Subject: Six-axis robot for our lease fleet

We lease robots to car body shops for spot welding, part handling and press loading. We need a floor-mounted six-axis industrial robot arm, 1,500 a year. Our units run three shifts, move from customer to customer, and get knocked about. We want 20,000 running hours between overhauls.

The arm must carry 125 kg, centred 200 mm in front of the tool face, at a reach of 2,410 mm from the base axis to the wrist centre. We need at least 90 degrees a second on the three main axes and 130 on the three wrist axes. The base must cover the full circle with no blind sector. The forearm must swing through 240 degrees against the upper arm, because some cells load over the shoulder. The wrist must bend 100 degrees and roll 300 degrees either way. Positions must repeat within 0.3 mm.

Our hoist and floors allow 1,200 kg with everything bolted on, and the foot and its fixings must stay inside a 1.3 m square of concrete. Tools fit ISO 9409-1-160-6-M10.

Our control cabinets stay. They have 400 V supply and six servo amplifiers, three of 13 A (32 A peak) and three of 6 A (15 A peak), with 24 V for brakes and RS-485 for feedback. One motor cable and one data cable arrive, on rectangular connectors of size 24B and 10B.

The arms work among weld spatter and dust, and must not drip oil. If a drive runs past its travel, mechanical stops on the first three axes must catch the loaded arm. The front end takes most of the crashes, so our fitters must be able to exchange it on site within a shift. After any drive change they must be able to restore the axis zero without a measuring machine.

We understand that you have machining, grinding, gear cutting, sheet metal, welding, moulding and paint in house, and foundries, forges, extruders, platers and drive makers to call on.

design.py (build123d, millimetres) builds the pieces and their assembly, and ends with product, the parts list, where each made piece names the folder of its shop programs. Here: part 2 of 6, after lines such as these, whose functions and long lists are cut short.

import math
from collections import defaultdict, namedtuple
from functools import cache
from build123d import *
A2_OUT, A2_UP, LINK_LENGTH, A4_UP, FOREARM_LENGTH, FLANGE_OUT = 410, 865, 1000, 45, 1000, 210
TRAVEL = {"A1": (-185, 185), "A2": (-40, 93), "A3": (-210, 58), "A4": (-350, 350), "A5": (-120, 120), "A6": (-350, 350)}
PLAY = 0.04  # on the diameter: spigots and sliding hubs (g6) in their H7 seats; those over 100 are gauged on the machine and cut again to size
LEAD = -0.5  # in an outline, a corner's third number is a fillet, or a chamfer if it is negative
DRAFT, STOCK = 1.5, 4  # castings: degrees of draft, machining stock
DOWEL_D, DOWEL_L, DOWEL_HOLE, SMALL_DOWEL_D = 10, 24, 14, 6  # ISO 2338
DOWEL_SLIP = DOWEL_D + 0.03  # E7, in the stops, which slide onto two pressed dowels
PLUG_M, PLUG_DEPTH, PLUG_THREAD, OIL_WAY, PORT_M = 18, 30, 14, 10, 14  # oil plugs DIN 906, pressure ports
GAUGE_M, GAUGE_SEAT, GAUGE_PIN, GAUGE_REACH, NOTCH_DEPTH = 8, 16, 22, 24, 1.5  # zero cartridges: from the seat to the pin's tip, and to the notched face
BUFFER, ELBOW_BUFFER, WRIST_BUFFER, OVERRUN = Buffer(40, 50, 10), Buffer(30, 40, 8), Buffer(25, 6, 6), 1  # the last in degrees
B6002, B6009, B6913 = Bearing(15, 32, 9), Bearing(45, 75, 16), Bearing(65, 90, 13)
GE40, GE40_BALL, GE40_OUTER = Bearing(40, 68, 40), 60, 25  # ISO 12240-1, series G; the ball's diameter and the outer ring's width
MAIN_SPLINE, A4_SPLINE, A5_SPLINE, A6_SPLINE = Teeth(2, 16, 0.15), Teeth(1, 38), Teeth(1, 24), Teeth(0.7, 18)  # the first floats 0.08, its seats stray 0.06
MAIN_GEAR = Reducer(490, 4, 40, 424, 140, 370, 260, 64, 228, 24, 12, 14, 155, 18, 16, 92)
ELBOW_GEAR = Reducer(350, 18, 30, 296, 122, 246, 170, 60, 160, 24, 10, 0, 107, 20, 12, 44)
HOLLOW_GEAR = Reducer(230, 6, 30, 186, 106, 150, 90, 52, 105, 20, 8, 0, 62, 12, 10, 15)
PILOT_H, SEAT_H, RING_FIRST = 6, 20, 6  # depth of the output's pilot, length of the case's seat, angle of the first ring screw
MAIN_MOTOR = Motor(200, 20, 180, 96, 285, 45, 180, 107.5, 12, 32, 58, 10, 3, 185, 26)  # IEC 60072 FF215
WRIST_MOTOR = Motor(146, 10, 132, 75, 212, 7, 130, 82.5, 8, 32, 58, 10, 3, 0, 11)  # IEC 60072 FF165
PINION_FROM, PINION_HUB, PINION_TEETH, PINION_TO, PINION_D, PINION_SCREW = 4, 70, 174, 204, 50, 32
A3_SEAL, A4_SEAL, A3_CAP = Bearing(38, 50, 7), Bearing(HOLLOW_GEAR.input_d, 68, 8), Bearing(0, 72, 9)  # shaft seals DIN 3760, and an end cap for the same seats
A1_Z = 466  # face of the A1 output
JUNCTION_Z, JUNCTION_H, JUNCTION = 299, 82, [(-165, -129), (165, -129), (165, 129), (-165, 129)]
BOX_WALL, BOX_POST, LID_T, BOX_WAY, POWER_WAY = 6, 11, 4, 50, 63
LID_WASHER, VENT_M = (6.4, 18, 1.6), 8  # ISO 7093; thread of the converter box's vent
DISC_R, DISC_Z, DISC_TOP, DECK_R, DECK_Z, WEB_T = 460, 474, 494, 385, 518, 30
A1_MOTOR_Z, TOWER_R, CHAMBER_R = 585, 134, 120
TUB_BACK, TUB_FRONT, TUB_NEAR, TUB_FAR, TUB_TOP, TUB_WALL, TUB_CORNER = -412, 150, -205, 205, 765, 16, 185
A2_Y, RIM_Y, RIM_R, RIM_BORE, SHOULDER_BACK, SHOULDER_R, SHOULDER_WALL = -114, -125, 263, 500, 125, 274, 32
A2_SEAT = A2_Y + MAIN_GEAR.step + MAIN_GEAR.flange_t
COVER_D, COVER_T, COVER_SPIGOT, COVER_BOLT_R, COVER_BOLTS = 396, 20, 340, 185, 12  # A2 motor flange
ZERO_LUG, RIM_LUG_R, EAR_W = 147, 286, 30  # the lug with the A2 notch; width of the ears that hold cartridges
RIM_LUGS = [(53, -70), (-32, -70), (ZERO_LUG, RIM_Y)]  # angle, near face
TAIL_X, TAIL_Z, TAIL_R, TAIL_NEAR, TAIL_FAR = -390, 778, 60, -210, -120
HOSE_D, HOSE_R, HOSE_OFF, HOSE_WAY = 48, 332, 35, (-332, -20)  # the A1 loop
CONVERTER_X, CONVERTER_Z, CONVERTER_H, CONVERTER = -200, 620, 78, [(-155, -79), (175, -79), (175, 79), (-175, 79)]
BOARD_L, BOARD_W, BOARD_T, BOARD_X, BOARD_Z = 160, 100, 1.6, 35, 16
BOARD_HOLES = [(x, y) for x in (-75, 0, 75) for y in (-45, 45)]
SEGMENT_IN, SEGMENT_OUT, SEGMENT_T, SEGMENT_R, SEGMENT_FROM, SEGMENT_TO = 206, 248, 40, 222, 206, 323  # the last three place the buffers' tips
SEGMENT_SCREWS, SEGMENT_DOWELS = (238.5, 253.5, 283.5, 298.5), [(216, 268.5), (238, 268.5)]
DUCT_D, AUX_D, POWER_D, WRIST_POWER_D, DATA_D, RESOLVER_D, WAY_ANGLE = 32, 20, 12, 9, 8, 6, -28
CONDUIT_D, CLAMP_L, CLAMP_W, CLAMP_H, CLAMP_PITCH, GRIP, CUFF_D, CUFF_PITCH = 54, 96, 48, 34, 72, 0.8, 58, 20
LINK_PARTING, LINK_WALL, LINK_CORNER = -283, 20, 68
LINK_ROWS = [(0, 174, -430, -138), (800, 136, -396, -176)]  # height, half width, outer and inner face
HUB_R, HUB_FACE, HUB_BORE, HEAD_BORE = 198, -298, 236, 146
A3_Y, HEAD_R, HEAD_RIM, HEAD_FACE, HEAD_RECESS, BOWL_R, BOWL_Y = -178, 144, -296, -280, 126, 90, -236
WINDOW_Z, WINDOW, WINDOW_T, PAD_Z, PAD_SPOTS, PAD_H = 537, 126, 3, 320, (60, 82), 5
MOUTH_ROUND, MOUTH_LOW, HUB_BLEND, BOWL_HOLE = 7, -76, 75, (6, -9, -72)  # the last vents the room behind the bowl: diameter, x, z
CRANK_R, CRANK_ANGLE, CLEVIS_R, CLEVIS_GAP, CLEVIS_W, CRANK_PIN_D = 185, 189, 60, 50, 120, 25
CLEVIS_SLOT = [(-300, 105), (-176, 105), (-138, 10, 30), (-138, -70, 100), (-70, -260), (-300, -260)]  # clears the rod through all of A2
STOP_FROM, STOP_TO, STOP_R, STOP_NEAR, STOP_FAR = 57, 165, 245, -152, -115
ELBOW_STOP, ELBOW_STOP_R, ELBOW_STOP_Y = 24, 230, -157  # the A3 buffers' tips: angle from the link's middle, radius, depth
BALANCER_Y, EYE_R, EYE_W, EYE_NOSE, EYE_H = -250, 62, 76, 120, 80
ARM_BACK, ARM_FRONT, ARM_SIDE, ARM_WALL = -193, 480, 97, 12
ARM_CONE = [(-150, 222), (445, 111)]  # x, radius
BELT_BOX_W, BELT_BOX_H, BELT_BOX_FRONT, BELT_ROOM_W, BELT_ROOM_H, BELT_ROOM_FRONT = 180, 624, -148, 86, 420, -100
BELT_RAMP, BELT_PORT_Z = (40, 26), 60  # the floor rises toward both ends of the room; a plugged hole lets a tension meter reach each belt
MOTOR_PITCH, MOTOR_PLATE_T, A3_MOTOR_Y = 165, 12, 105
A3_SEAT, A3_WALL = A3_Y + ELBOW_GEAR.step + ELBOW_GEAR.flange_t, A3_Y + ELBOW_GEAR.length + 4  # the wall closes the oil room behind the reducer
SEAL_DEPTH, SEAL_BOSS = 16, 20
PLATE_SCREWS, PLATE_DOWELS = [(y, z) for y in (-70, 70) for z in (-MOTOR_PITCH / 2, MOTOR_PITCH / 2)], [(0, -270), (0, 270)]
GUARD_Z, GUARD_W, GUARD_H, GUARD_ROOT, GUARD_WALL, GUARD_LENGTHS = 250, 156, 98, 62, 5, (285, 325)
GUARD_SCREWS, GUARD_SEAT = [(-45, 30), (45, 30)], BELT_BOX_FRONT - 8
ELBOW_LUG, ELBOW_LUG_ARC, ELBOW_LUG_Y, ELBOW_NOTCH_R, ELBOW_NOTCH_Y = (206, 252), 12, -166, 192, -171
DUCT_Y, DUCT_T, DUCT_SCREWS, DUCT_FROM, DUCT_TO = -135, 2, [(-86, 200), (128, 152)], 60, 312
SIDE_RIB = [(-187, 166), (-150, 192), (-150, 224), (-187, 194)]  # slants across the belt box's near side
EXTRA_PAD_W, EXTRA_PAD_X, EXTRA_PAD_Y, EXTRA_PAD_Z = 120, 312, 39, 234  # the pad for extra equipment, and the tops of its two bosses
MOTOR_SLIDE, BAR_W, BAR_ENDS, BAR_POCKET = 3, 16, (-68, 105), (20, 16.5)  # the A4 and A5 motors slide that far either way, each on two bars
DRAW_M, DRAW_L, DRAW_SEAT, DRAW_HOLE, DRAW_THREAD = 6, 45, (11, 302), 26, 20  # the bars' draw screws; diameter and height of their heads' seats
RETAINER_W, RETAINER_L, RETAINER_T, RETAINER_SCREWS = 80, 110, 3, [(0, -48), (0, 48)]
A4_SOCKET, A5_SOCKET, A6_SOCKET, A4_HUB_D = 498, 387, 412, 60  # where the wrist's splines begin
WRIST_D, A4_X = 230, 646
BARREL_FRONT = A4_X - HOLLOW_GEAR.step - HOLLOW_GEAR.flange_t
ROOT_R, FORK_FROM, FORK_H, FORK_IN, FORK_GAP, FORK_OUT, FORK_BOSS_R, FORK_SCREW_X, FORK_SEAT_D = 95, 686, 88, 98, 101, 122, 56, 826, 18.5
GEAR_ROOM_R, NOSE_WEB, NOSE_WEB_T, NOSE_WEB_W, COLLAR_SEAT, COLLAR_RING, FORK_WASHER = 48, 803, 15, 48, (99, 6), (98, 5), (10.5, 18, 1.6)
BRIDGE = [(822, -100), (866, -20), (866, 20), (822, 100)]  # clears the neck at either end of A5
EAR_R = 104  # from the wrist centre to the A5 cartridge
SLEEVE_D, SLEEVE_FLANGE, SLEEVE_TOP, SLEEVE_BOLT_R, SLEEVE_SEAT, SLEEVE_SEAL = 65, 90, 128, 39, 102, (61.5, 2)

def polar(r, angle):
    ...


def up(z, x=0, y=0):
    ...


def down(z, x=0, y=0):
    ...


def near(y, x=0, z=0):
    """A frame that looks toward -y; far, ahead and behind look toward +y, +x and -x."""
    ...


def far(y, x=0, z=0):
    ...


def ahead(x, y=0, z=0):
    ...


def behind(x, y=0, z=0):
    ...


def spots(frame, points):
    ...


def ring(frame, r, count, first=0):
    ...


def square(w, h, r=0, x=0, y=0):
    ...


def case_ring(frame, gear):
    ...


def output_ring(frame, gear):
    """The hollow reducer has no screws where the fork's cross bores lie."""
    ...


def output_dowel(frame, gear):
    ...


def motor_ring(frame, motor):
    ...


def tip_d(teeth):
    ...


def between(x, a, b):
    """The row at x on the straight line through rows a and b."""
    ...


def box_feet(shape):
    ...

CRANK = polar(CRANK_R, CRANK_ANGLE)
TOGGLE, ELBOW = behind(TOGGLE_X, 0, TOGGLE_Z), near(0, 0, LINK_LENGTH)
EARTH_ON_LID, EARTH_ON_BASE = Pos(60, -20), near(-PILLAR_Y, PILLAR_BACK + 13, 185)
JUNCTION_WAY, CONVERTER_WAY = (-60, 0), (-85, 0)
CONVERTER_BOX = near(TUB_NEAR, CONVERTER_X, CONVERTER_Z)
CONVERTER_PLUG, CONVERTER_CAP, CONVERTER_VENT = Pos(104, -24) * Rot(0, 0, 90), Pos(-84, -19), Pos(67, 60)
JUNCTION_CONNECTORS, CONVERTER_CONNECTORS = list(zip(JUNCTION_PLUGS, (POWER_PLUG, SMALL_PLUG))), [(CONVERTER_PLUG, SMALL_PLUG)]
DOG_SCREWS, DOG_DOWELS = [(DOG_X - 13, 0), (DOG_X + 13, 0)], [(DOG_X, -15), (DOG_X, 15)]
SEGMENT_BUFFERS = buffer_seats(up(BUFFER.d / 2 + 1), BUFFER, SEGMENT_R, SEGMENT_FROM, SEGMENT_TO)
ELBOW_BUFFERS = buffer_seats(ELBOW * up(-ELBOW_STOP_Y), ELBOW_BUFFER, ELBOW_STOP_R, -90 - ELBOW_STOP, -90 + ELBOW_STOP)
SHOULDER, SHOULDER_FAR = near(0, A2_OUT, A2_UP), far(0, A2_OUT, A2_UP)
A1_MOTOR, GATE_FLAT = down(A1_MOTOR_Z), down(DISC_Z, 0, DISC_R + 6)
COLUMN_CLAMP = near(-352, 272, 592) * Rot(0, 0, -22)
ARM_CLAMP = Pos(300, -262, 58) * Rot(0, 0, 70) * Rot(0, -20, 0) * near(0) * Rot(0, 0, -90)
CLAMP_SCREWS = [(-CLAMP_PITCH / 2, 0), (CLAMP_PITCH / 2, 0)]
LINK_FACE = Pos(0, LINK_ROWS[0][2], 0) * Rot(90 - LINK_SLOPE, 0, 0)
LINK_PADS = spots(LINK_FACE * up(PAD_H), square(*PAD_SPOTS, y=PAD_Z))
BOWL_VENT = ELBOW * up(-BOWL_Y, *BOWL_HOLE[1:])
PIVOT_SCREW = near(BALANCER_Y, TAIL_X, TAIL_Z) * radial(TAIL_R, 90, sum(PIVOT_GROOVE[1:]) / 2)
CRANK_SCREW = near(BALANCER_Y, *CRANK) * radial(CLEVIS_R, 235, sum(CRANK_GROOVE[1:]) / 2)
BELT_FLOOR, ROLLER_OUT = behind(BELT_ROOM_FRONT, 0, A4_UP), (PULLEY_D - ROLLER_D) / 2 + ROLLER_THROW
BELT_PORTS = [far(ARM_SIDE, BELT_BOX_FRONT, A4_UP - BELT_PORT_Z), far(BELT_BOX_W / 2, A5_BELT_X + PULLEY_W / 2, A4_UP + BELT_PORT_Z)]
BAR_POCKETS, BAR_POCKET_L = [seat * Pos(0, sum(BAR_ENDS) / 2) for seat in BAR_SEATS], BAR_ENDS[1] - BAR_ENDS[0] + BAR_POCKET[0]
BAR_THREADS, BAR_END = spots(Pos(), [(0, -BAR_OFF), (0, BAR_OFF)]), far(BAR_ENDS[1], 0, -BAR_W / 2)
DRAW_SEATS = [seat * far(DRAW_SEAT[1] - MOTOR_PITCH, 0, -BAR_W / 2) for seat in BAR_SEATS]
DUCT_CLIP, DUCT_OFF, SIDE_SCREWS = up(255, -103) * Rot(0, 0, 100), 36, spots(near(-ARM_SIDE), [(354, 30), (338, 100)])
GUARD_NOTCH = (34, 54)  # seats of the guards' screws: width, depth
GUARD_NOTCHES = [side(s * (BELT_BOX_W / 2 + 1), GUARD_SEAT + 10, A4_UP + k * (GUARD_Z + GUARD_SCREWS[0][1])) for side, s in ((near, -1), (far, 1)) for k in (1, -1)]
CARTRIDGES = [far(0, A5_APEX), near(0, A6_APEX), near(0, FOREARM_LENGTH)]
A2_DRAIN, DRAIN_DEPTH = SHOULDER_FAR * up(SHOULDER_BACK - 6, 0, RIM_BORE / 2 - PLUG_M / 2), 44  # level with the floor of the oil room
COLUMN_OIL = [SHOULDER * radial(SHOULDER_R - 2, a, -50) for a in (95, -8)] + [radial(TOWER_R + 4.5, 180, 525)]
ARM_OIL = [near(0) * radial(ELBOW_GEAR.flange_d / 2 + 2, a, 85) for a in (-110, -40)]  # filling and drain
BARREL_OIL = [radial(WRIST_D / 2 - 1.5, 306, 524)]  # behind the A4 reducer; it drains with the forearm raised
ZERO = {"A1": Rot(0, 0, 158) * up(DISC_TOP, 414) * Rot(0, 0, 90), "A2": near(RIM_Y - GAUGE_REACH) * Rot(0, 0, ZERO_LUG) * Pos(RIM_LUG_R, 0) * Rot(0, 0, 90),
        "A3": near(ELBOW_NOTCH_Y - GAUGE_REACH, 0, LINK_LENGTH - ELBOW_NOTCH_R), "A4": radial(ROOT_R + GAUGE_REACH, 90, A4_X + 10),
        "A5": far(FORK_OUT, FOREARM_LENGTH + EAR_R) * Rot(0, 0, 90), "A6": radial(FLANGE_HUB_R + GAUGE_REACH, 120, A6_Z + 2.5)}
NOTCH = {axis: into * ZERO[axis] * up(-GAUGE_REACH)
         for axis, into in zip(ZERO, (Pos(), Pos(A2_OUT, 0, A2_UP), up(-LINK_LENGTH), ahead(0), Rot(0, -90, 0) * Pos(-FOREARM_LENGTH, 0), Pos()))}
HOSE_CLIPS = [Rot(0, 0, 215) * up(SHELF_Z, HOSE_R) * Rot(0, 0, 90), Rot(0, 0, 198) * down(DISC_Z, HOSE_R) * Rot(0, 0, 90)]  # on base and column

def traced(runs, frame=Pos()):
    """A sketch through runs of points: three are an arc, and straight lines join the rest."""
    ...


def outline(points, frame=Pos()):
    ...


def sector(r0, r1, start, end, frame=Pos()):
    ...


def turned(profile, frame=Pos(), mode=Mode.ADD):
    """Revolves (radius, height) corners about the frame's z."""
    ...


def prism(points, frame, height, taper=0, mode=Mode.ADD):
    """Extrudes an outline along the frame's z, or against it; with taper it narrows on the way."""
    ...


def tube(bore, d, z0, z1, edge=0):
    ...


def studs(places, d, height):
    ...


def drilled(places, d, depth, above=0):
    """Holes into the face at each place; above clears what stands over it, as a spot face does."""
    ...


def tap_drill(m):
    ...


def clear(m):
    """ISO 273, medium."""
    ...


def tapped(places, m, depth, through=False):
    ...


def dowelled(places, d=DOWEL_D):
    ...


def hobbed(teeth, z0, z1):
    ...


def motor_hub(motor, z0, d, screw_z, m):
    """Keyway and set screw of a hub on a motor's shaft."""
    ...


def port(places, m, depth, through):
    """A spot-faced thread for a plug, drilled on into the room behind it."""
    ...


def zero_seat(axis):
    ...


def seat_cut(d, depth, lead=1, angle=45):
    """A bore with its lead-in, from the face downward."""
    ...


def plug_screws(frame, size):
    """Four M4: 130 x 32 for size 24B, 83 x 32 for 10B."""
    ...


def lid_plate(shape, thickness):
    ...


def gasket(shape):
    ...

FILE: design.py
@cache
def make_junction_gasket():
    return gasket(JUNCTION)


@cache
def make_converter_gasket():
    return gasket(CONVERTER)


def lid(shape, plugs):
    lid_plate(shape, LID_T)
    for place, size in plugs:
        prism(square(size[0] - 12, 35, 2), place, LID_T, mode=Mode.SUBTRACT)
        tapped(plug_screws(place * up(LID_T), size), 4, LID_T, through=True)


@cache
def make_junction_lid():
    with BuildPart() as plate:
        lid(JUNCTION, JUNCTION_CONNECTORS)
        drilled([EARTH_ON_LID * up(LID_T)], clear(6), LID_T)
    return plate.part


@cache
def make_converter_lid():
    with BuildPart() as plate:
        lid(CONVERTER, CONVERTER_CONNECTORS)
        drilled([CONVERTER_CAP * up(LID_T)], PLUG_M + 0.5, LID_T)
        tapped([CONVERTER_VENT * up(LID_T)], VENT_M, LID_T, through=True)
    return plate.part


@cache
def make_resolver_board():
    """Excites and reads the six resolvers and thermistors, and keeps the zero positions."""
    with BuildPart() as board:
        prism(square(BOARD_L, BOARD_W), Pos(), BOARD_T)
        drilled(spots(up(BOARD_T), BOARD_HOLES), 3.2, BOARD_T)
    return board.part


# ================================================================ rotating column
@cache
def column_tub():
    """The walls round the A1 motor, which rise to the counterbalance's pivot."""
    length, x, wall = TUB_FRONT - TUB_BACK, (TUB_FRONT + TUB_BACK) / 2, TUB_WALL
    plan = [(TUB_BACK, TUB_NEAR, 36), (TUB_FRONT, TUB_NEAR, 165), (TUB_FRONT, TUB_FAR, 130), (TUB_BACK, TUB_FAR, TUB_CORNER)]
    with BuildPart() as tub:
        prism(plan, up(DISC_Z + 5), 400)
        prism([(px - math.copysign(wall, px), py - math.copysign(wall, py), r - wall) for px, py, r in plan], up(DISC_Z), 420, mode=Mode.SUBTRACT)
        prism([(x - length, TAIL_Z + 56), (-305, TAIL_Z + 56, 60), (-215, TUB_TOP, 120), (x + length, TUB_TOP), (x + length, 1000), (x - length, 1000)],
              near(300), 600, mode=Mode.SUBTRACT)
        turned(tube(0, 2 * TAIL_R, -TAIL_FAR, STOCK - TAIL_NEAR, 3), near(0, TAIL_X, TAIL_Z))
    return tub.part


@cache
def rim_lug():
    with BuildPart() as lug:
        prism([(RIM_R - 10, -24), (RIM_LUG_R + 18, -16, 14), (RIM_LUG_R + 18, 16, 14), (RIM_R - 10, 24)], Pos(), -75)
        fillet([e for e in lug.edges().filter_by(Plane.XY) if e.center().X > RIM_R], 6)
    return lug.part


@cache
def column_shoulder():
    """The round housing of A2 on its ribbed neck."""
    side = 112
    with BuildPart() as shoulder:
        prism([(142, DISC_Z + 5), (440, DISC_Z + 5), (500, 520, 120), (625, 712), (A2_OUT, A2_UP), (142, A2_UP - 40)], near(side), 2 * side)
        fillet([e for e in shoulder.edges() if e.center().X > 441 and e.center().Z < 700 and abs(e.center().Y) > 1], 10)
        for face in (near(-side), near(WEB_T / 2)):
            pocket = [(162, DECK_Z - 2, 20), (462, DECK_Z - 2, 20), (518, 612, 14), (330, 590, 200), (162, 735, 14)]
            prism(pocket, face, WEB_T / 2 - side, mode=Mode.SUBTRACT)
        prism([(60, 560), (85, 545), (215, 690), (192, 706)], near(-60), 92)  # brace from the dome
        prism([(72, 692), (88, 678), (146, 746, 4), (130, 760, 4)], near(-122), 50)  # rib on the tub's corner
        turned([(0, RIM_Y), (RIM_R, RIM_Y, 4), (SHOULDER_R, SHOULDER_BACK - 6, 24), (COVER_D / 2 + 6, SHOULDER_BACK - 6), (COVER_D / 2 + 3, SHOULDER_BACK + STOCK),
                (0, SHOULDER_BACK + STOCK)], SHOULDER_FAR)
        for angle, y in RIM_LUGS:
            add(SHOULDER * up(-y) * Rot(0, 0, angle) * rim_lug())
    return shoulder.part


@cache
def shoulder_room():
    seat, rim, back = MAIN_GEAR.body_d / 2, RIM_BORE / 2, COVER_SPIGOT / 2 - STOCK
    with BuildPart() as room:
        turned([(0, RIM_Y - 1), (rim, RIM_Y - 1), (rim, A2_SEAT - STOCK), (seat - STOCK, A2_SEAT - STOCK), (seat - STOCK, A2_SEAT + SEAT_H),
                (seat + 3, A2_SEAT + SEAT_H), (seat + 3, A2_SEAT + 41), (rim - 4, A2_SEAT + 44, -9), (rim, SHOULDER_BACK - SHOULDER_WALL, -12), (back, SHOULDER_BACK - SHOULDER_WALL),
                (back, SHOULDER_BACK + 10), (0, SHOULDER_BACK + 10)], SHOULDER_FAR)
    return room.part


@cache
def dome_room():
    """The dome is a shell, open to the tub, with a web under the neck."""
    with BuildPart() as room:
        turned([(0, DISC_TOP), (280, DISC_TOP, -9), (236, 588, 34), (166, 618), (0, 618)])
        prism(square(400, 200, x=-202, y=TUB_NEAR + TUB_WALL - 100), up(DISC_Z), 200, mode=Mode.SUBTRACT)
        prism(square(300, WEB_T, x=150), up(DISC_Z), 200, mode=Mode.SUBTRACT)
    return room.part


@cache
def column_casting():
    pad, spigot, bore = MAIN_GEAR.out_d / 2, MAIN_GEAR.pilot_d / 2 + STOCK, MAIN_MOTOR.spigot_d / 2 - STOCK
    face, top = A1_Z - STOCK, A1_MOTOR_Z + STOCK
    with BuildPart() as column:
        turned([(0, face - PILOT_H), (spigot, face - PILOT_H), (spigot + 1, face), (pad, face), (pad + 3, DISC_Z), (DISC_R, DISC_Z), (DISC_R - 1, DISC_TOP, 7),
                (DECK_R + 4, DISC_TOP, 8), (DECK_R, DECK_Z, 10), (290, DECK_Z, 30), (250, 600, 50), (170, 635), (0, 635)])
        prism([(TUB_BACK + 5, TUB_NEAR + 5, 31), (TUB_FRONT - 5, TUB_NEAR + 5, 160), (TUB_FRONT - 5, TUB_FAR - 5, 125), (TUB_BACK + 5, TUB_FAR - 5, TUB_CORNER - 5)],
              up(DISC_TOP), 200, mode=Mode.SUBTRACT)
        prism(square(400, 200, x=CONVERTER_X - 18, y=TUB_NEAR - 95), up(DECK_Z), 200, mode=Mode.SUBTRACT)  # room for the converter box
        add([column_tub(), column_shoulder()])
        add(dome_room(), mode=Mode.SUBTRACT)
        turned([(0, DISC_Z + 5), (TOWER_R + 6, DISC_Z + 5), (TOWER_R, top), (0, top)])
        studs(output_ring(down(A1_Z + 48), MAIN_GEAR), 32, 30)  # these keep the output's threads blind
        drilled([up(top)], 2 * TOWER_R + 16, 0, above=400)
        turned([(0, face - 10), (CHAMBER_R, face - 10), (CHAMBER_R - 3, A1_MOTOR_Z - 57, 10), (bore + 10, A1_MOTOR_Z - 36, 10), (bore + 9, A1_MOTOR_Z - 24, -2),
                (bore, A1_MOTOR_Z - 24), (bore - 1, top), (0, top)], mode=Mode.SUBTRACT)
        add(shoulder_room(), mode=Mode.SUBTRACT)
        prism([(-50, -132), (50, -92), (50, 25, 8), (-50, 25, 8)], COLUMN_CLAMP * up(-CLAMP_H), -24)  # post and apron of the conduit clamp
        prism([(-50, -132), (44, -94), (44, -27, 4), (-50, -27, 4)], COLUMN_CLAMP * up(18), 12)
        drilled([COLUMN_CLAMP * up(-CLAMP_H, -3, -54)], 44, 24)
        drilled([far(TAIL_FAR, TAIL_X, TAIL_Z)], GE40.bore - 2 * STOCK, 100)
    return column.part


@cache
def make_column():
    with BuildPart() as column:
        add(column_casting())
        prism(square(160, 20), GATE_FLAT, -30, mode=Mode.SUBTRACT)  # where the gate was
        # A1: output face, motor seat
        turned(spigot_cut(MAIN_GEAR), down(A1_Z), Mode.SUBTRACT)
        tapped(output_ring(down(A1_Z), MAIN_GEAR), MAIN_GEAR.out_m, 34)
        dowelled(output_dowel(down(A1_Z), MAIN_GEAR))
        drilled([up(A1_MOTOR_Z)], 2 * TOWER_R + 6, 0, above=STOCK)
        drilled([up(A1_MOTOR_Z)], MAIN_MOTOR.spigot_d, 25)
        tapped(motor_ring(up(A1_MOTOR_Z), MAIN_MOTOR), MAIN_MOTOR.bolt_m, 23)
        tapped(spots(down(DISC_Z), DOG_SCREWS), 12, 28)
        drilled([down(DISC_Z, *HOSE_WAY)], BOX_WAY, 30)
        tapped(HOSE_CLIPS[1:], 8, DISC_TOP - DISC_Z, through=True)
        # A2: reducer seat, motor flange
        drilled([SHOULDER * up(-A2_SEAT)], MAIN_GEAR.flange_d + 4, 0, above=STOCK)
        turned(seat_cut(MAIN_GEAR.body_d, SEAT_H), SHOULDER * up(-A2_SEAT), Mode.SUBTRACT)
        tapped(case_ring(SHOULDER * up(-A2_SEAT), MAIN_GEAR), MAIN_GEAR.ring_m, 28)
        drilled([SHOULDER_FAR * up(SHOULDER_BACK)], COVER_D + 20, 0, above=STOCK)
        turned(seat_cut(COVER_SPIGOT, SHOULDER_WALL + 1), SHOULDER_FAR * up(SHOULDER_BACK), Mode.SUBTRACT)
        tapped(ring(SHOULDER_FAR * up(SHOULDER_BACK), COVER_BOLT_R, COVER_BOLTS), 10, 23)
        # pivot, box, clamp, plugs
        drilled([near(TAIL_NEAR, TAIL_X, TAIL_Z)], 2 * TAIL_R + 2, 0, above=STOCK)
        turned(seat_cut(GE40.bore, 72), near(TAIL_NEAR, TAIL_X, TAIL_Z), Mode.SUBTRACT)
        tapped([PIVOT_SCREW], 10, TAIL_R, through=True)
        tapped(spots(CONVERTER_BOX, box_feet(CONVERTER)), 8, TUB_WALL, through=True)
        drilled([CONVERTER_BOX * Pos(*CONVERTER_WAY)], BOX_WAY, TUB_WALL)
        tapped(spots(COLUMN_CLAMP * up(-CLAMP_H), CLAMP_SCREWS), 8, 24, through=True)
        for place, d, depth in COLUMN_WAYS:
            drilled([place], d, depth)
        drilled(COLUMN_OIL, PLUG_M, PLUG_DEPTH)
        drilled([A2_DRAIN], PLUG_M, PLUG_THREAD)
        drilled([A2_DRAIN], tap_drill(PLUG_M), DRAIN_DEPTH)
        zero_seat("A1")
        dowelled([NOTCH["A2"], *spots(down(DISC_Z), DOG_DOWELS)])
    return column.part


COLUMN_WAYS = [(far(TUB_FAR, -100, 690), BOX_WAY, TUB_WALL), (Pos(75, -160, 548) * Rot(0, 0, WAY_ANGLE) * ahead(160), 40, 90)]  # for cables


def spigot_cut(gear, reach=16):
    """What is milled off the face that meets a reducer's output; it leaves the spigot with its lead-in."""
    r, h, out = (gear.pilot_d - PLAY) / 2, PILOT_H - 1, gear.out_d / 2 + reach
    return [(0, h), (r - 1, h), (r, h - 1), (r, 0), (out, 0), (out, 15), (0, 15)]


MOTOR_FLANGE = [(MAIN_MOTOR.spigot_d / 2, -16, LEAD), ((COVER_SPIGOT - PLAY) / 2, -16, -1), ((COVER_SPIGOT - PLAY) / 2, 0), (COVER_D / 2, 0, LEAD),
                (COVER_D / 2, COVER_T, -2), (MAIN_MOTOR.spigot_d / 2, COVER_T, -1)]
FLANGE_SEAL = (COVER_SPIGOT - 4.8, -12, -8)


@cache
def make_motor_flange():
    """Closes the shoulder over the link arm's screws."""
    with BuildPart() as flange:
        turned(MOTOR_FLANGE)
        grooved(FLANGE_SEAL)
        drilled(ring(up(COVER_T), COVER_BOLT_R, COVER_BOLTS), clear(10), COVER_T)
        tapped(motor_ring(up(COVER_T), MAIN_MOTOR), MAIN_MOTOR.bolt_m, 23)
    return flange.part


PINION_NECK = (26.8, PINION_TEETH - 22, PINION_TEETH)  # the hob's run-out: diameter, from, to
PINION = [(0, MAIN_MOTOR.shaft_l + 3), (MAIN_MOTOR.shaft_d / 2, MAIN_MOTOR.shaft_l + 3), (MAIN_MOTOR.shaft_d / 2, PINION_FROM, LEAD), (PINION_D / 2, PINION_FROM, LEAD),
          (PINION_D / 2, PINION_HUB), (A3_SEAL.bore / 2, PINION_HUB + 8), (A3_SEAL.bore / 2, PINION_NECK[1] - 2), (tip_d(MAIN_SPLINE) / 2, PINION_NECK[1]),
          (tip_d(MAIN_SPLINE) / 2, PINION_TO, -1), (0, PINION_TO)]


@cache
def make_input_pinion():
    """From a main motor's shaft to its reducer."""
    with BuildPart() as pinion:
        turned(PINION)
        turned(tube(PINION_NECK[0], PINION_D, *PINION_NECK[1:]), mode=Mode.SUBTRACT)
        hobbed(MAIN_SPLINE, PINION_TEETH, PINION_TO)
        motor_hub(MAIN_MOTOR, PINION_FROM, PINION_D, PINION_SCREW, 6)
    return pinion.part


def segment_dowels(z):
    return spots(up(z), [polar(*spot) for spot in SEGMENT_DOWELS])


def segment_screws(z):
    return spots(up(z), [polar(MAIN_GEAR.ring_r, a) for a in SEGMENT_SCREWS])


@cache
def make_stop_segment():
    def arc(r):
        short = math.degrees(math.asin(BUFFER.height / r))
        return [polar(r, a) for a in (SEGMENT_FROM + short, 270, SEGMENT_TO - short)]

    with BuildPart() as segment:
        extrude(traced([arc(SEGMENT_OUT), arc(SEGMENT_IN)[::-1]]), SEGMENT_T, dir=(0, 0, 1))
        drilled(segment_screws(SEGMENT_T), clear(10), SEGMENT_T)
        drilled(segment_screws(SEGMENT_T), 18, 11)
        dowelled([place * down(0) for place in segment_dowels(0)], DOWEL_SLIP)
        tapped(SEGMENT_BUFFERS, BUFFER.m, 2 * BUFFER.m)
    return segment.part


@cache
def make_clamp_half():
    with BuildPart() as half:
        prism([(-CLAMP_L / 2, 0), (CLAMP_L / 2, 0), (CLAMP_L / 2, CLAMP_H, 3), (-CLAMP_L / 2, CLAMP_H, 3)], near(CLAMP_W / 2), CLAMP_W)
        drilled([near(-CLAMP_W)], CUFF_D - GRIP, 2 * CLAMP_W)
        drilled(spots(up(CLAMP_H), CLAMP_SCREWS), clear(8), CLAMP_H)
        drilled(spots(up(CLAMP_H), CLAMP_SCREWS), 15, 6)
    return half.part


# ================================================================ link arm
def link_tube(z0, z1, wall=0):
    """The tapering box section, drafted both ways from the parting."""
    sections = []
    for z in (z0, z1):
        half, outer, inner = between(z, *LINK_ROWS)
        half, outer, inner, r = half - wall, outer + wall, inner - wall, LINK_CORNER - wall
        lean = [abs(y - LINK_PARTING) * math.tan(math.radians(DRAFT)) for y in (outer, inner)]
        side = [(half - lean[0], outer, r), (half, LINK_PARTING, 0), (half - lean[1], inner, r)]
        sections.append(outline(side + [(-x, y, c) for x, y, c in side[::-1]], up(z)))
    with BuildPart() as section:
        loft(sections, ruled=True)
    return section.part


@cache
def link_hubs():
    """The closed hub at the shoulder and the dished head at the elbow."""
    with BuildPart() as hubs:
        face, spigot = A2_Y + STOCK, MAIN_GEAR.pilot_d / 2 + STOCK
        turned([(0, HUB_FACE + 10), (70, HUB_FACE + 10, 20), (90, HUB_FACE + 4, 20), (135, HUB_FACE + 4, 20), (150, HUB_FACE, 20), (HUB_R - 0.5, HUB_FACE, 13),
                (HUB_R, LINK_PARTING), (HUB_R - 5, face), (spigot + 1, face), (spigot, face + PILOT_H), (0, face + PILOT_H)], far(0))
        face, spigot = A3_Y + STOCK, ELBOW_GEAR.pilot_d / 2 + STOCK
        turned([(0, BOWL_Y), (BOWL_R - 6, BOWL_Y, 12), (BOWL_R, HEAD_FACE - STOCK), (HEAD_RECESS - 3, HEAD_FACE - STOCK), (HEAD_RECESS - 2, HEAD_RIM), (HEAD_R - 0.5, HEAD_RIM, 9),
                (HEAD_R, LINK_PARTING), (HEAD_R - 3, face), (spigot + 1, face), (spigot, face + PILOT_H), (0, face + PILOT_H)], far(0, 0, LINK_LENGTH))
        prism([(-104, -68), (-92, -160), (92, -160), (104, -68)], ELBOW * up(STOCK - HEAD_FACE), 20, mode=Mode.SUBTRACT)  # the rim opens toward the mouth
    return hubs.part


@cache
def link_mouths():
    """The box section between its arched lower mouth, where it flares into the hub, and its slanting upper one."""
    with BuildPart() as body:
        add(link_tube(MOUTH_LOW - 10, LINK_LENGTH + 220))
        prism([(-420, 786), (-372, 790, 40), (-150, 1195), (-150, 1300), (-420, 1300)], ahead(-200), 400, mode=Mode.SUBTRACT)
        fillet([e for e in body.edges() if e.bounding_box().min.Z > 780 and e.center().Y < -396], MOUTH_ROUND)
        split(bisect_by=Plane.XY.offset(952), keep=Keep.BOTTOM)
        turned([(0, LINK_PARTING), (HUB_R - 1, LINK_PARTING), (HUB_R - 22, LINK_PARTING - HUB_BLEND / 2, 60), (HUB_R - 30, LINK_PARTING - HUB_BLEND), (0, LINK_PARTING - HUB_BLEND)], far(0))
        prism([(-450, -3), (-325, -8, 70), (HUB_FACE + 2, MOUTH_LOW), (LINK_PARTING, MOUTH_LOW - 1), (-120, -60), (-120, -250), (-450, -250)], ahead(-200), 400, mode=Mode.SUBTRACT)
    return body.part


@cache
def link_skin():
    with BuildPart() as skin:
        add(link_mouths())
        drilled([far(-100)], 2 * HUB_R - 40, -100 - HUB_FACE)
        drilled([far(-100, 0, LINK_LENGTH)], 2 * HEAD_R - 24, 300)
        add(link_hubs())
        cheek = BALANCER_Y - CLEVIS_W / 2
        turned([(0, cheek), (CLEVIS_R - 1, cheek, 8), (CLEVIS_R, LINK_PARTING), (CLEVIS_R - 3, cheek + CLEVIS_W, 8), (0, cheek + CLEVIS_W)], far(0, *CRANK))
        turned([(0, cheek), (17, cheek), (20, cheek - 120), (0, cheek - 120)], far(0, *CRANK), Mode.SUBTRACT)  # way for the crank pin
        extrude(sector(HUB_R - 20, STOP_R, STOP_FROM, STOP_TO, near(STOP_FAR)), STOP_FAR - STOP_NEAR, dir=(0, -1, 0))
        prism([(-EAR_W / 2, -EAR_W / 2, 12), (EAR_W / 2, -EAR_W / 2, 12), (EAR_W, 50), (-EAR_W, 50)], ZERO["A2"], -LINK_WALL)
        ends = [(seat * Pos(s * (ELBOW_BUFFER.d / 2 + 3), 0)).position for seat, sides in zip(ELBOW_BUFFERS, ((-1, 1), (1, -1))) for s in sides]
        prism([(end.X, end.Z, 2) for end in ends], near(ELBOW_STOP_Y + ELBOW_BUFFER.d / 2 + 1), 42)  # holds the A3 buffers
        for place in LINK_PADS:
            turned([(0, -10), (20, -10), (14, 0, 2), (0, 0)], place)
        prism(square(WINDOW + 5, WINDOW + 5, 11, y=WINDOW_Z), LINK_FACE * up(1), -WINDOW_T - 3, 15, Mode.SUBTRACT)
        prism(CLEVIS_SLOT, near(BALANCER_Y + CLEVIS_GAP / 2), CLEVIS_GAP, mode=Mode.SUBTRACT)
    return skin.part


@cache
def link_room():
    """The way for the conduit, from mouth to mouth."""
    with BuildPart() as room:
        add(link_tube(-270, LINK_LENGTH + 220, LINK_WALL))
        add(link_hubs(), mode=Mode.SUBTRACT)
        prism(square(WINDOW - 24, WINDOW - 24, 10, y=WINDOW_Z), LINK_FACE * up(-LINK_WALL - 5), LINK_WALL + 45, 5)
        turned([(0, 0), (GAUGE_SEAT / 2 + 3, 0), (GAUGE_SEAT / 2 + 5, 6), (0, 6)], ZERO["A3"])  # seat of the A3 zero cartridge
    return room.part


@cache
def hub_room():
    """Behind the flange at the shoulder."""
    bore, inside = HUB_BORE / 2, HUB_R - LINK_WALL - 4
    with BuildPart() as room:
        turned([(0, HUB_FACE + 30), (inside, HUB_FACE + 30, 12), (inside, A2_Y - 48, 12), (bore, A2_Y - 48), (bore, A2_Y + 12), (bore - 4, A2_Y + 90), (0, A2_Y + 90)], far(0))
        prism([(-250, 120), (-162, 120), (-120, 14, 30), (-120, -64, 100), (-50, -260), (-250, -260)], near(BALANCER_Y + CLEVIS_W / 2), CLEVIS_W, mode=Mode.SUBTRACT)
    return room.part


@cache
def head_room():
    bore = HEAD_BORE / 2
    return far(0, 0, LINK_LENGTH) * plain([(0, BOWL_Y + 14), (BOWL_R + 4, BOWL_Y + 14, 8), (BOWL_R + 4, A3_Y - 12, 8), (bore, A3_Y - 12), (bore, A3_Y + 12), (bore - 3, A3_Y + 70), (0, A3_Y + 70)])


@cache
def make_link_arm():
    with BuildPart() as link:
        add(link_skin())
        add([link_room(), hub_room(), head_room()], mode=Mode.SUBTRACT)
        turned(spigot_cut(MAIN_GEAR), far(A2_Y), Mode.SUBTRACT)
        tapped(output_ring(far(A2_Y), MAIN_GEAR), MAIN_GEAR.out_m, 34)
        turned(spigot_cut(ELBOW_GEAR, 50), far(A3_Y, 0, LINK_LENGTH), Mode.SUBTRACT)
        dowelled(output_dowel(far(A2_Y), MAIN_GEAR) + output_dowel(far(A3_Y, 0, LINK_LENGTH), ELBOW_GEAR))
        drilled([ELBOW * up(-HEAD_FACE)], 2 * HEAD_RECESS, 0, above=30)
        drilled(output_ring(ELBOW * up(-HEAD_FACE), ELBOW_GEAR), clear(ELBOW_GEAR.out_m), A3_Y - HEAD_FACE)
        drilled([near(BALANCER_Y - CLEVIS_W / 2, *CRANK)], CRANK_PIN_D, CLEVIS_W - 12)
        tapped([CRANK_SCREW], 8, CLEVIS_R, through=True)
        tapped(LINK_PADS, 8, 12)
        drilled([BOWL_VENT], BOWL_HOLE[0], 15)
        tapped(ELBOW_BUFFERS, ELBOW_BUFFER.m, 2 * ELBOW_BUFFER.m)
        zero_seat("A2")
        zero_seat("A3")
    return link.part

@cache
def make_window_cover():
    with BuildPart() as cover:
        prism(square(WINDOW, WINDOW, 9), Pos(), WINDOW_T)
    return cover.part


# ================================================================ forearm
def arm_radius(x):
    return between(x, *ARM_CONE)[0]


def arm_body(x0, x1, wall=0):
    """A cone about A4 with two flat sides."""
    with BuildPart() as body:
        turned([(0, x0), (arm_radius(x0) - wall, x0), (arm_radius(x1) - wall, x1), (0, x1)], ahead(0, 0, A4_UP) * Rot(0, 0, -90))
        prism(square(2000, 1000), near(ARM_SIDE - wall), 2 * (ARM_SIDE - wall), mode=Mode.INTERSECT)
        fillet([e for e in body.edges() if e.bounding_box().size.X > 100 and abs(e.center().Y) > 50], 16)
    return body.part


def duct_top(x):
    return A4_UP + arm_radius(x) + 3


@cache
def clamp_foot():
    """A horn on the forearm's side; the conduit's clamp lies on its slanting end."""
    with BuildPart() as foot:
        loft([outline(square(CLAMP_L + 14, 62, 12), far(8 - ARM_SIDE, 253, ARM_CLAMP.position.Z) * Rot(0, 0, 90)),
              outline(square(CLAMP_L - 4, 24, 5), ARM_CLAMP * far(-12, 0, -CLAMP_H))], ruled=True)
        split(bisect_by=Plane(ARM_CLAMP * up(-CLAMP_H)), keep=Keep.BOTTOM)
    return foot.part


@cache
def forearm_skin():
    with BuildPart() as skin:
        add(arm_body(BELT_BOX_FRONT - 12, ARM_CONE[1][0] + 10))
        turned([(0, 425), (ARM_SIDE - 8, 425), (WRIST_D / 2, 462, 25), (WRIST_D / 2, ARM_FRONT + STOCK), (0, ARM_FRONT + STOCK)], ahead(0, 0, A4_UP))
        add(belt_box())
        turned([(0, A3_SEAT - STOCK), (ELBOW_GEAR.flange_d / 2, A3_SEAT - STOCK), (ELBOW_GEAR.flange_d / 2 + 3, 0), (ELBOW_GEAR.flange_d / 2 - 25, 60, 60),
                (TOWER_R, A3_MOTOR_Y + STOCK), (0, A3_MOTOR_Y + STOCK)], far(0))
        # the cable duct: its back, its lip, the posts of its cover
        end, inside = DUCT_TO + 6, DUCT_TO - 14
        prism([(DUCT_FROM, 44), (end, 26, 20), (end, duct_top(end), 20), (DUCT_FROM, duct_top(DUCT_FROM))], near(0), ARM_SIDE + 1, DRAFT)
        lip = [(DUCT_FROM + 4, duct_top(DUCT_FROM + 4) - 4), (DUCT_FROM + 4, duct_top(DUCT_FROM + 4) - 12), (inside, duct_top(inside) - 12, 60), (inside, 36), (DUCT_TO, 36), (DUCT_TO, duct_top(DUCT_TO) - 4, 40)]
        prism(lip, near(-ARM_SIDE), -DUCT_Y - ARM_SIDE, DRAFT)
        prism([(230, DUCT_Y - 1), (end, DUCT_Y - 1), (end, -ARM_SIDE - 4)], up(30), 170, mode=Mode.SUBTRACT)  # the lip runs out where the duct comes in
        prism([(276, 22), (350, 20, 2), (350, 25, 2), (312, 36), (276, 36)], near(8 - ARM_SIDE), 13, 3)  # ledge under it
        prism([(x, z, 3) for x, z in SIDE_RIB], near(12 - ARM_SIDE), 17, 3)
        for place in spots(near(DUCT_Y), DUCT_SCREWS):
            turned([(0, -40), (9, -40), (7, 0), (0, 0)], place)
        for side in (1, -1):  # pad for extra equipment
            prism([(282, 130), (345, 130), (332, 228, 8), (292, 228, 8)], near(0), side * EXTRA_PAD_W / 2, 3)
            turned([(0, 200), (20, 200), (17, EXTRA_PAD_Z, 3), (0, EXTRA_PAD_Z)], Pos(EXTRA_PAD_X, side * EXTRA_PAD_Y))
        add(clamp_foot())
        turned([(0, ELBOW_NOTCH_Y), (14, ELBOW_NOTCH_Y), (10, 0), (0, 0)], NOTCH["A3"])  # with its web
        prism(square(16, 26, y=13 - ELBOW_NOTCH_R), near(0), -A3_SEAT - 2, DRAFT)
        first, last = TRAVEL["A3"][1] - 90 + ELBOW_STOP + OVERRUN, TRAVEL["A3"][0] + 270 - ELBOW_STOP - OVERRUN
        for angles in ((first, first + ELBOW_LUG_ARC - 2), (last - ELBOW_LUG_ARC, last)):  # the lugs that meet the A3 buffers; both lean on the clamp's foot
            prism([(*polar(r, a), 6) for r, order in zip(ELBOW_LUG, (1, -1)) for a in angles[::order]], near(8 - ARM_SIDE), 8 - ARM_SIDE - ELBOW_LUG_Y, DRAFT)
    return skin.part


def belt_box_outline():
    half, side = BELT_BOX_H / 2, BELT_BOX_W / 2
    return [(0, -half), (side, 3 - half, 24), (side, half - 3, 24), (0, half), (-side, half - 3, 24), (-side, 3 - half, 24)]


@cache
def belt_box():
    back, side = ARM_BACK - STOCK, BELT_BOX_W / 2 + 1
    with BuildPart() as box:
        prism(belt_box_outline(), ahead(back, 0, A4_UP), 60)
        prism([(back, 0), (back + 2, -side), (BELT_BOX_FRONT, -side, 12), (BELT_BOX_FRONT + 3, 0), (BELT_BOX_FRONT, side, 12), (back + 2, side)], up(-400), 800, mode=Mode.INTERSECT)
    return box.part


@cache
def forearm_room():
    seat, mouth, motor = ELBOW_GEAR.body_d / 2, HOLLOW_GEAR.body_d / 2 - STOCK, MAIN_MOTOR.spigot_d / 2 - STOCK
    with BuildPart() as room:
        add(arm_body(BELT_ROOM_FRONT + 24, 420, ARM_WALL))
        drilled([far(A3_MOTOR_Y)], 2 * TOWER_R, 32)
        turned([(0, 400), (70, 400), (70, 440), (mouth, 468), (mouth, ARM_FRONT + 70), (0, ARM_FRONT + 74)], ahead(0, 0, A4_UP))
        turned([(0, A3_SEAT), (seat + 3 + ARM_WALL, A3_SEAT), (seat + 3 + ARM_WALL, A3_WALL + 10, 10), (46, A3_WALL + 10), (36, A3_WALL + SEAL_BOSS), (0, A3_WALL + SEAL_BOSS)], far(0), Mode.SUBTRACT)
        turned([(0, A3_SEAT - 60), (seat - STOCK - 3, A3_SEAT - 60), (seat - STOCK, A3_SEAT + SEAT_H), (seat + 3, A3_SEAT + SEAT_H), (seat + 3, A3_WALL, 3), (18, A3_WALL),
                (18, 0), (60, 0), (60, 60), (motor, 60), (motor - 3, A3_MOTOR_Y + 60), (0, A3_MOTOR_Y + 60)], far(0))
    return room.part


@cache
def belt_room():
    with BuildPart() as room:
        prism(square(BELT_ROOM_W, BELT_ROOM_H, BELT_ROOM_W / 2), BELT_FLOOR, 170)
        end, (run, rise) = BELT_ROOM_H / 2 + 1, BELT_RAMP
        for s in (1, -1):
            prism([(s * (end - run), 0), (s * end, 0), (s * end, rise)], BELT_FLOOR * ahead(-BELT_ROOM_W), 2 * BELT_ROOM_W, mode=Mode.SUBTRACT)
    return room.part


def guard_screws(x):
    return [ahead(x, y, A4_UP + s * (GUARD_Z + z)) for s in (1, -1) for y, z in GUARD_SCREWS]


@cache
def make_forearm():
    back, front = behind(ARM_BACK, 0, A4_UP), ahead(ARM_FRONT, 0, A4_UP)
    with BuildPart() as arm:
        add(forearm_skin())
        add([forearm_room(), belt_room()], mode=Mode.SUBTRACT)
        drilled([back, front], 700, 0, above=STOCK)
        drilled([near(A3_SEAT)], ELBOW_GEAR.flange_d + 4, 0, above=STOCK)
        turned(seat_cut(ELBOW_GEAR.body_d, SEAT_H), near(A3_SEAT), Mode.SUBTRACT)
        tapped(case_ring(near(A3_SEAT), ELBOW_GEAR), ELBOW_GEAR.ring_m, 24)
        turned(seat_cut(A3_SEAL.d, SEAL_DEPTH), near(A3_WALL), Mode.SUBTRACT)
        drilled([near(A3_WALL)], A3_SEAL.d - 6, SEAL_BOSS)
        drilled([far(A3_MOTOR_Y)], 2 * TOWER_R + 10, 0, above=STOCK)
        turned(seat_cut(MAIN_MOTOR.spigot_d, 44), far(A3_MOTOR_Y), Mode.SUBTRACT)
        tapped(motor_ring(far(A3_MOTOR_Y), MAIN_MOTOR), MAIN_MOTOR.bolt_m, 23)
        turned(seat_cut(HOLLOW_GEAR.body_d, 8), front, Mode.SUBTRACT)
        tapped(case_ring(front, HOLLOW_GEAR), HOLLOW_GEAR.ring_m, 22)
        turned(seat_cut(B6009.d, B6009.width), BELT_FLOOR, Mode.SUBTRACT)
        drilled([BELT_FLOOR], B6009.d - 8, 26)
        tapped(spots(BELT_FLOOR, RETAINER_SCREWS), 5, END_THREAD)
        for pocket in BAR_POCKETS:
            prism(square(BAR_POCKET[0], BAR_POCKET_L, BAR_POCKET[0] / 2), pocket, -BAR_POCKET[1], mode=Mode.SUBTRACT)
        drilled(DRAW_SEATS, DRAW_SEAT[0], 0, above=BELT_BOX_H / 2 - DRAW_SEAT[1])
        drilled(DRAW_SEATS, clear(DRAW_M), DRAW_HOLE)
        drilled(BELT_PORTS, PLUG_M, PLUG_THREAD)
        drilled(BELT_PORTS, tap_drill(PLUG_M), ARM_SIDE - BELT_ROOM_W / 2 + 1)
        dowelled(spots(back, PLATE_DOWELS))
        tapped(spots(back, PLATE_SCREWS), 8, 18)
        for place in GUARD_NOTCHES:
            prism(square(20, GUARD_NOTCH[0], 10), place, -GUARD_NOTCH[1], mode=Mode.SUBTRACT)
        drilled(guard_screws(GUARD_SEAT), clear(8), 50)
        tapped(spots(near(DUCT_Y), DUCT_SCREWS), 6, 12)
        tapped(spots(ARM_CLAMP * up(-CLAMP_H), CLAMP_SCREWS), 8, 24, through=True)
        drilled(ARM_OIL, PLUG_M, PLUG_DEPTH)
        dowelled([NOTCH["A3"]])
        tapped(SIDE_SCREWS, 8, ARM_WALL + 4, through=True)
        drilled([DUCT_CLIP], 18, 0, above=10)
        tapped([DUCT_CLIP], 8, 12)
    return arm.part


@cache
def make_duct_cover():
    with BuildPart() as cover:
        prism([(-134, 190, 6), (-60, 184), (60, 150), (144, 128, 5), (154, duct_top(154) - 5, 3), (-134, duct_top(-134) - 5, 3)], Pos(), DUCT_T)
        drilled([up(DUCT_T)], ELBOW_GEAR.flange_d + 6, DUCT_T)
        drilled(spots(up(DUCT_T), DUCT_SCREWS), clear(6), DUCT_T)
    return cover.part


MOTOR_SEATS = [(0, k * MOTOR_PITCH) for k in (-1, 1, 0)]  # A4, A5, A6
SLIDING_SEATS, FIXED_SEAT = spots(up(MOTOR_PLATE_T), MOTOR_SEATS[:2]), up(MOTOR_PLATE_T, *MOTOR_SEATS[2])
SCREW_SLOTS = [place for seat in SLIDING_SEATS for place in motor_ring(seat, WRIST_MOTOR)]


@cache
def make_motor_plate():
    """Its outer seats and their screw holes are slots, along which the motors are drawn to tension the belts."""
    top = up(MOTOR_PLATE_T)
    with BuildPart() as plate:
        prism(belt_box_outline(), Pos(), MOTOR_PLATE_T)
        drilled(spots(top, PLATE_DOWELS), DOWEL_D, MOTOR_PLATE_T)
        turned(seat_cut(WRIST_MOTOR.spigot_d, MOTOR_PLATE_T, 0.5), FIXED_SEAT, Mode.SUBTRACT)
        tapped(motor_ring(FIXED_SEAT, WRIST_MOTOR), WRIST_MOTOR.bolt_m, MOTOR_PLATE_T, through=True)
        for places, width in ((SLIDING_SEATS, WRIST_MOTOR.spigot_d + 0.5), (SCREW_SLOTS, clear(WRIST_MOTOR.bolt_m))):
            for place in places:
                prism(square(width, width + 2 * MOTOR_SLIDE, width / 2), place, -MOTOR_PLATE_T, mode=Mode.SUBTRACT)
        drilled(spots(top, PLATE_SCREWS + [(y, s * (GUARD_Z + z)) for s in (1, -1) for y, z in GUARD_SCREWS]), clear(8), MOTOR_PLATE_T)
    return plate.part


@cache
def make_tension_bar():
    """The nut of two of a motor's screws. Its draw screw pulls the motor outward until each span carries 305 N, and the motor's screws then lock it."""
    with BuildPart() as bar:
        prism(square(BAR_W, BAR_W), BAR_END, BAR_ENDS[0] - BAR_ENDS[1])
        tapped(BAR_THREADS, WRIST_MOTOR.bolt_m, BAR_W, through=True)
        tapped([BAR_END], DRAW_M, DRAW_THREAD)
    return bar.part


def guard_hull(length, wall=0):
    """A crowned hood along x with a raked end; it runs on past its root."""
    half, low = GUARD_W / 2 - wall, -bool(wall)
    with BuildPart() as hull:
        loft([outline([(-40, -w), (end, -w, r), (end, w, r), (-40, w)], up(z))
              for z, end, w, r in ((low, length - wall, half, 44 - wall), (GUARD_H + 10, length - 48 - wall, half - 8, 44 - wall))], ruled=True)
        crown = [(-50, GUARD_ROOT - 10 - wall), (0.66 * length, GUARD_H + 4 - wall, 500), (length + 20, GUARD_H - 10 - wall), (length + 20, 200), (-50, 200)]
        prism(crown, near(100), 200, mode=Mode.SUBTRACT)
        fillet([e for e in hull.edges() if e.bounding_box().min.Z > 30 and (e.bounding_box().size.X > 1 or e.center().X > length - 55)], 26 - wall)
    return hull.part


@cache
def guard_casting(length):
    with BuildPart() as guard:
        add(guard_hull(length))
        add(guard_hull(length, GUARD_WALL).split(Plane((22, 0, 0), z_dir=(1, 0, -0.05))), mode=Mode.SUBTRACT)
        split(bisect_by=Plane((-STOCK, 0, 0), z_dir=(1, 0, -0.03)))
    return guard.part


def guard(length):
    add(guard_casting(length))
    split(bisect_by=Plane.YZ)
    tapped(spots(behind(0), GUARD_SCREWS), 8, 14)


@cache
def make_upper_guard():
    with BuildPart() as hood:
        guard(GUARD_LENGTHS[0])
    return hood.part


@cache
def make_lower_guard():
    with BuildPart() as hood:
        guard(GUARD_LENGTHS[1])
    return hood.part


# ================================================================ wrist housings
BARREL_WALL, BARREL_ROOM = A4_SOCKET + 4, HOLLOW_GEAR.body_d / 2  # the wall and its seal close the A4 oil room
WRIST_BARREL = [(85, ARM_FRONT - 6, LEAD), (BARREL_ROOM - PLAY / 2, ARM_FRONT - 6, -1), (BARREL_ROOM - PLAY / 2, ARM_FRONT), (WRIST_D / 2, ARM_FRONT, -1),
                (WRIST_D / 2, BARREL_FRONT, -1), (BARREL_ROOM, BARREL_FRONT, -1), (BARREL_ROOM, BARREL_WALL + A4_SEAL.width, -3), (A4_SEAL.d / 2, BARREL_WALL + A4_SEAL.width, -1),
                (A4_SEAL.d / 2, BARREL_WALL), (A4_SEAL.d / 2 - 5, BARREL_WALL), (A4_SEAL.d / 2 - 5, A4_SOCKET), (85, A4_SOCKET, -3)]


@cache
def make_wrist_barrel():
    with BuildPart() as barrel:
        turned(WRIST_BARREL)
        drilled(case_ring(up(BARREL_FRONT), HOLLOW_GEAR), clear(HOLLOW_GEAR.ring_m), BARREL_FRONT - ARM_FRONT)
        port(BARREL_OIL, PORT_M, 12, 24)
    return barrel.part


@cache
def fork_skin():
    side = [(FORK_FROM - 3, -FORK_H, 22), (FOREARM_LENGTH + FORK_H, -FORK_H, FORK_H), (FOREARM_LENGTH + FORK_H, FORK_H, FORK_H), (FORK_FROM - 3, FORK_H, 22)]
    with BuildPart() as skin:
        for way in (1, -1):
            prism(side, near(0), way * (FORK_OUT + STOCK), DRAFT)
        prism(square(2 * EAR_W, EAR_W + 6, 12, x=FOREARM_LENGTH + EAR_R - EAR_W / 2), far(0), FORK_OUT + STOCK, DRAFT)  # holds the A5 zero cartridge
        turned([(0, A4_X - STOCK), (ROOT_R, A4_X - STOCK), (ROOT_R, 790, 100), (FORK_H - 4, 850), (0, 850)], ahead(0))
    return skin.part


@cache
def fork_gap():
    """Between the arms; it leaves a boss on each."""
    with BuildPart() as gap:
        prism([*BRIDGE, (BRIDGE[0][0], 150), (1150, 150), (1150, -150), (BRIDGE[0][0], -150)], near(FORK_GAP), 2 * FORK_GAP)
        drilled([near(FORK_IN - 3, FOREARM_LENGTH), far(3 - FORK_IN, FOREARM_LENGTH)], 2 * FORK_BOSS_R, 10)
    return gap.part


@cache
def fork_room():
    """The gear chamber, inside the ring of long screws, with a web for the A6 shaft's nose bearing."""
    bore = SLEEVE_D / 2 - STOCK
    with BuildPart() as room:
        turned([(0, A4_X - 62), (bore, A4_X - 60), (bore, 700), (GEAR_ROOM_R, 700, 8), (GEAR_ROOM_R, NOSE_WEB, 8), (30, NOSE_WEB), (30, 852, 6), (0, 852)], ahead(0))
        for frame in CARTRIDGES[:2]:
            turned([(0, -FORK_GAP), (bore, -FORK_GAP, 6), (bore, FORK_OUT), (bore - 2, FORK_OUT + 50), (0, FORK_OUT + 50)], frame)
        prism(square(NOSE_WEB_W, 2 * GEAR_ROOM_R), ahead(NOSE_WEB), NOSE_WEB_T, mode=Mode.SUBTRACT)
    return room.part
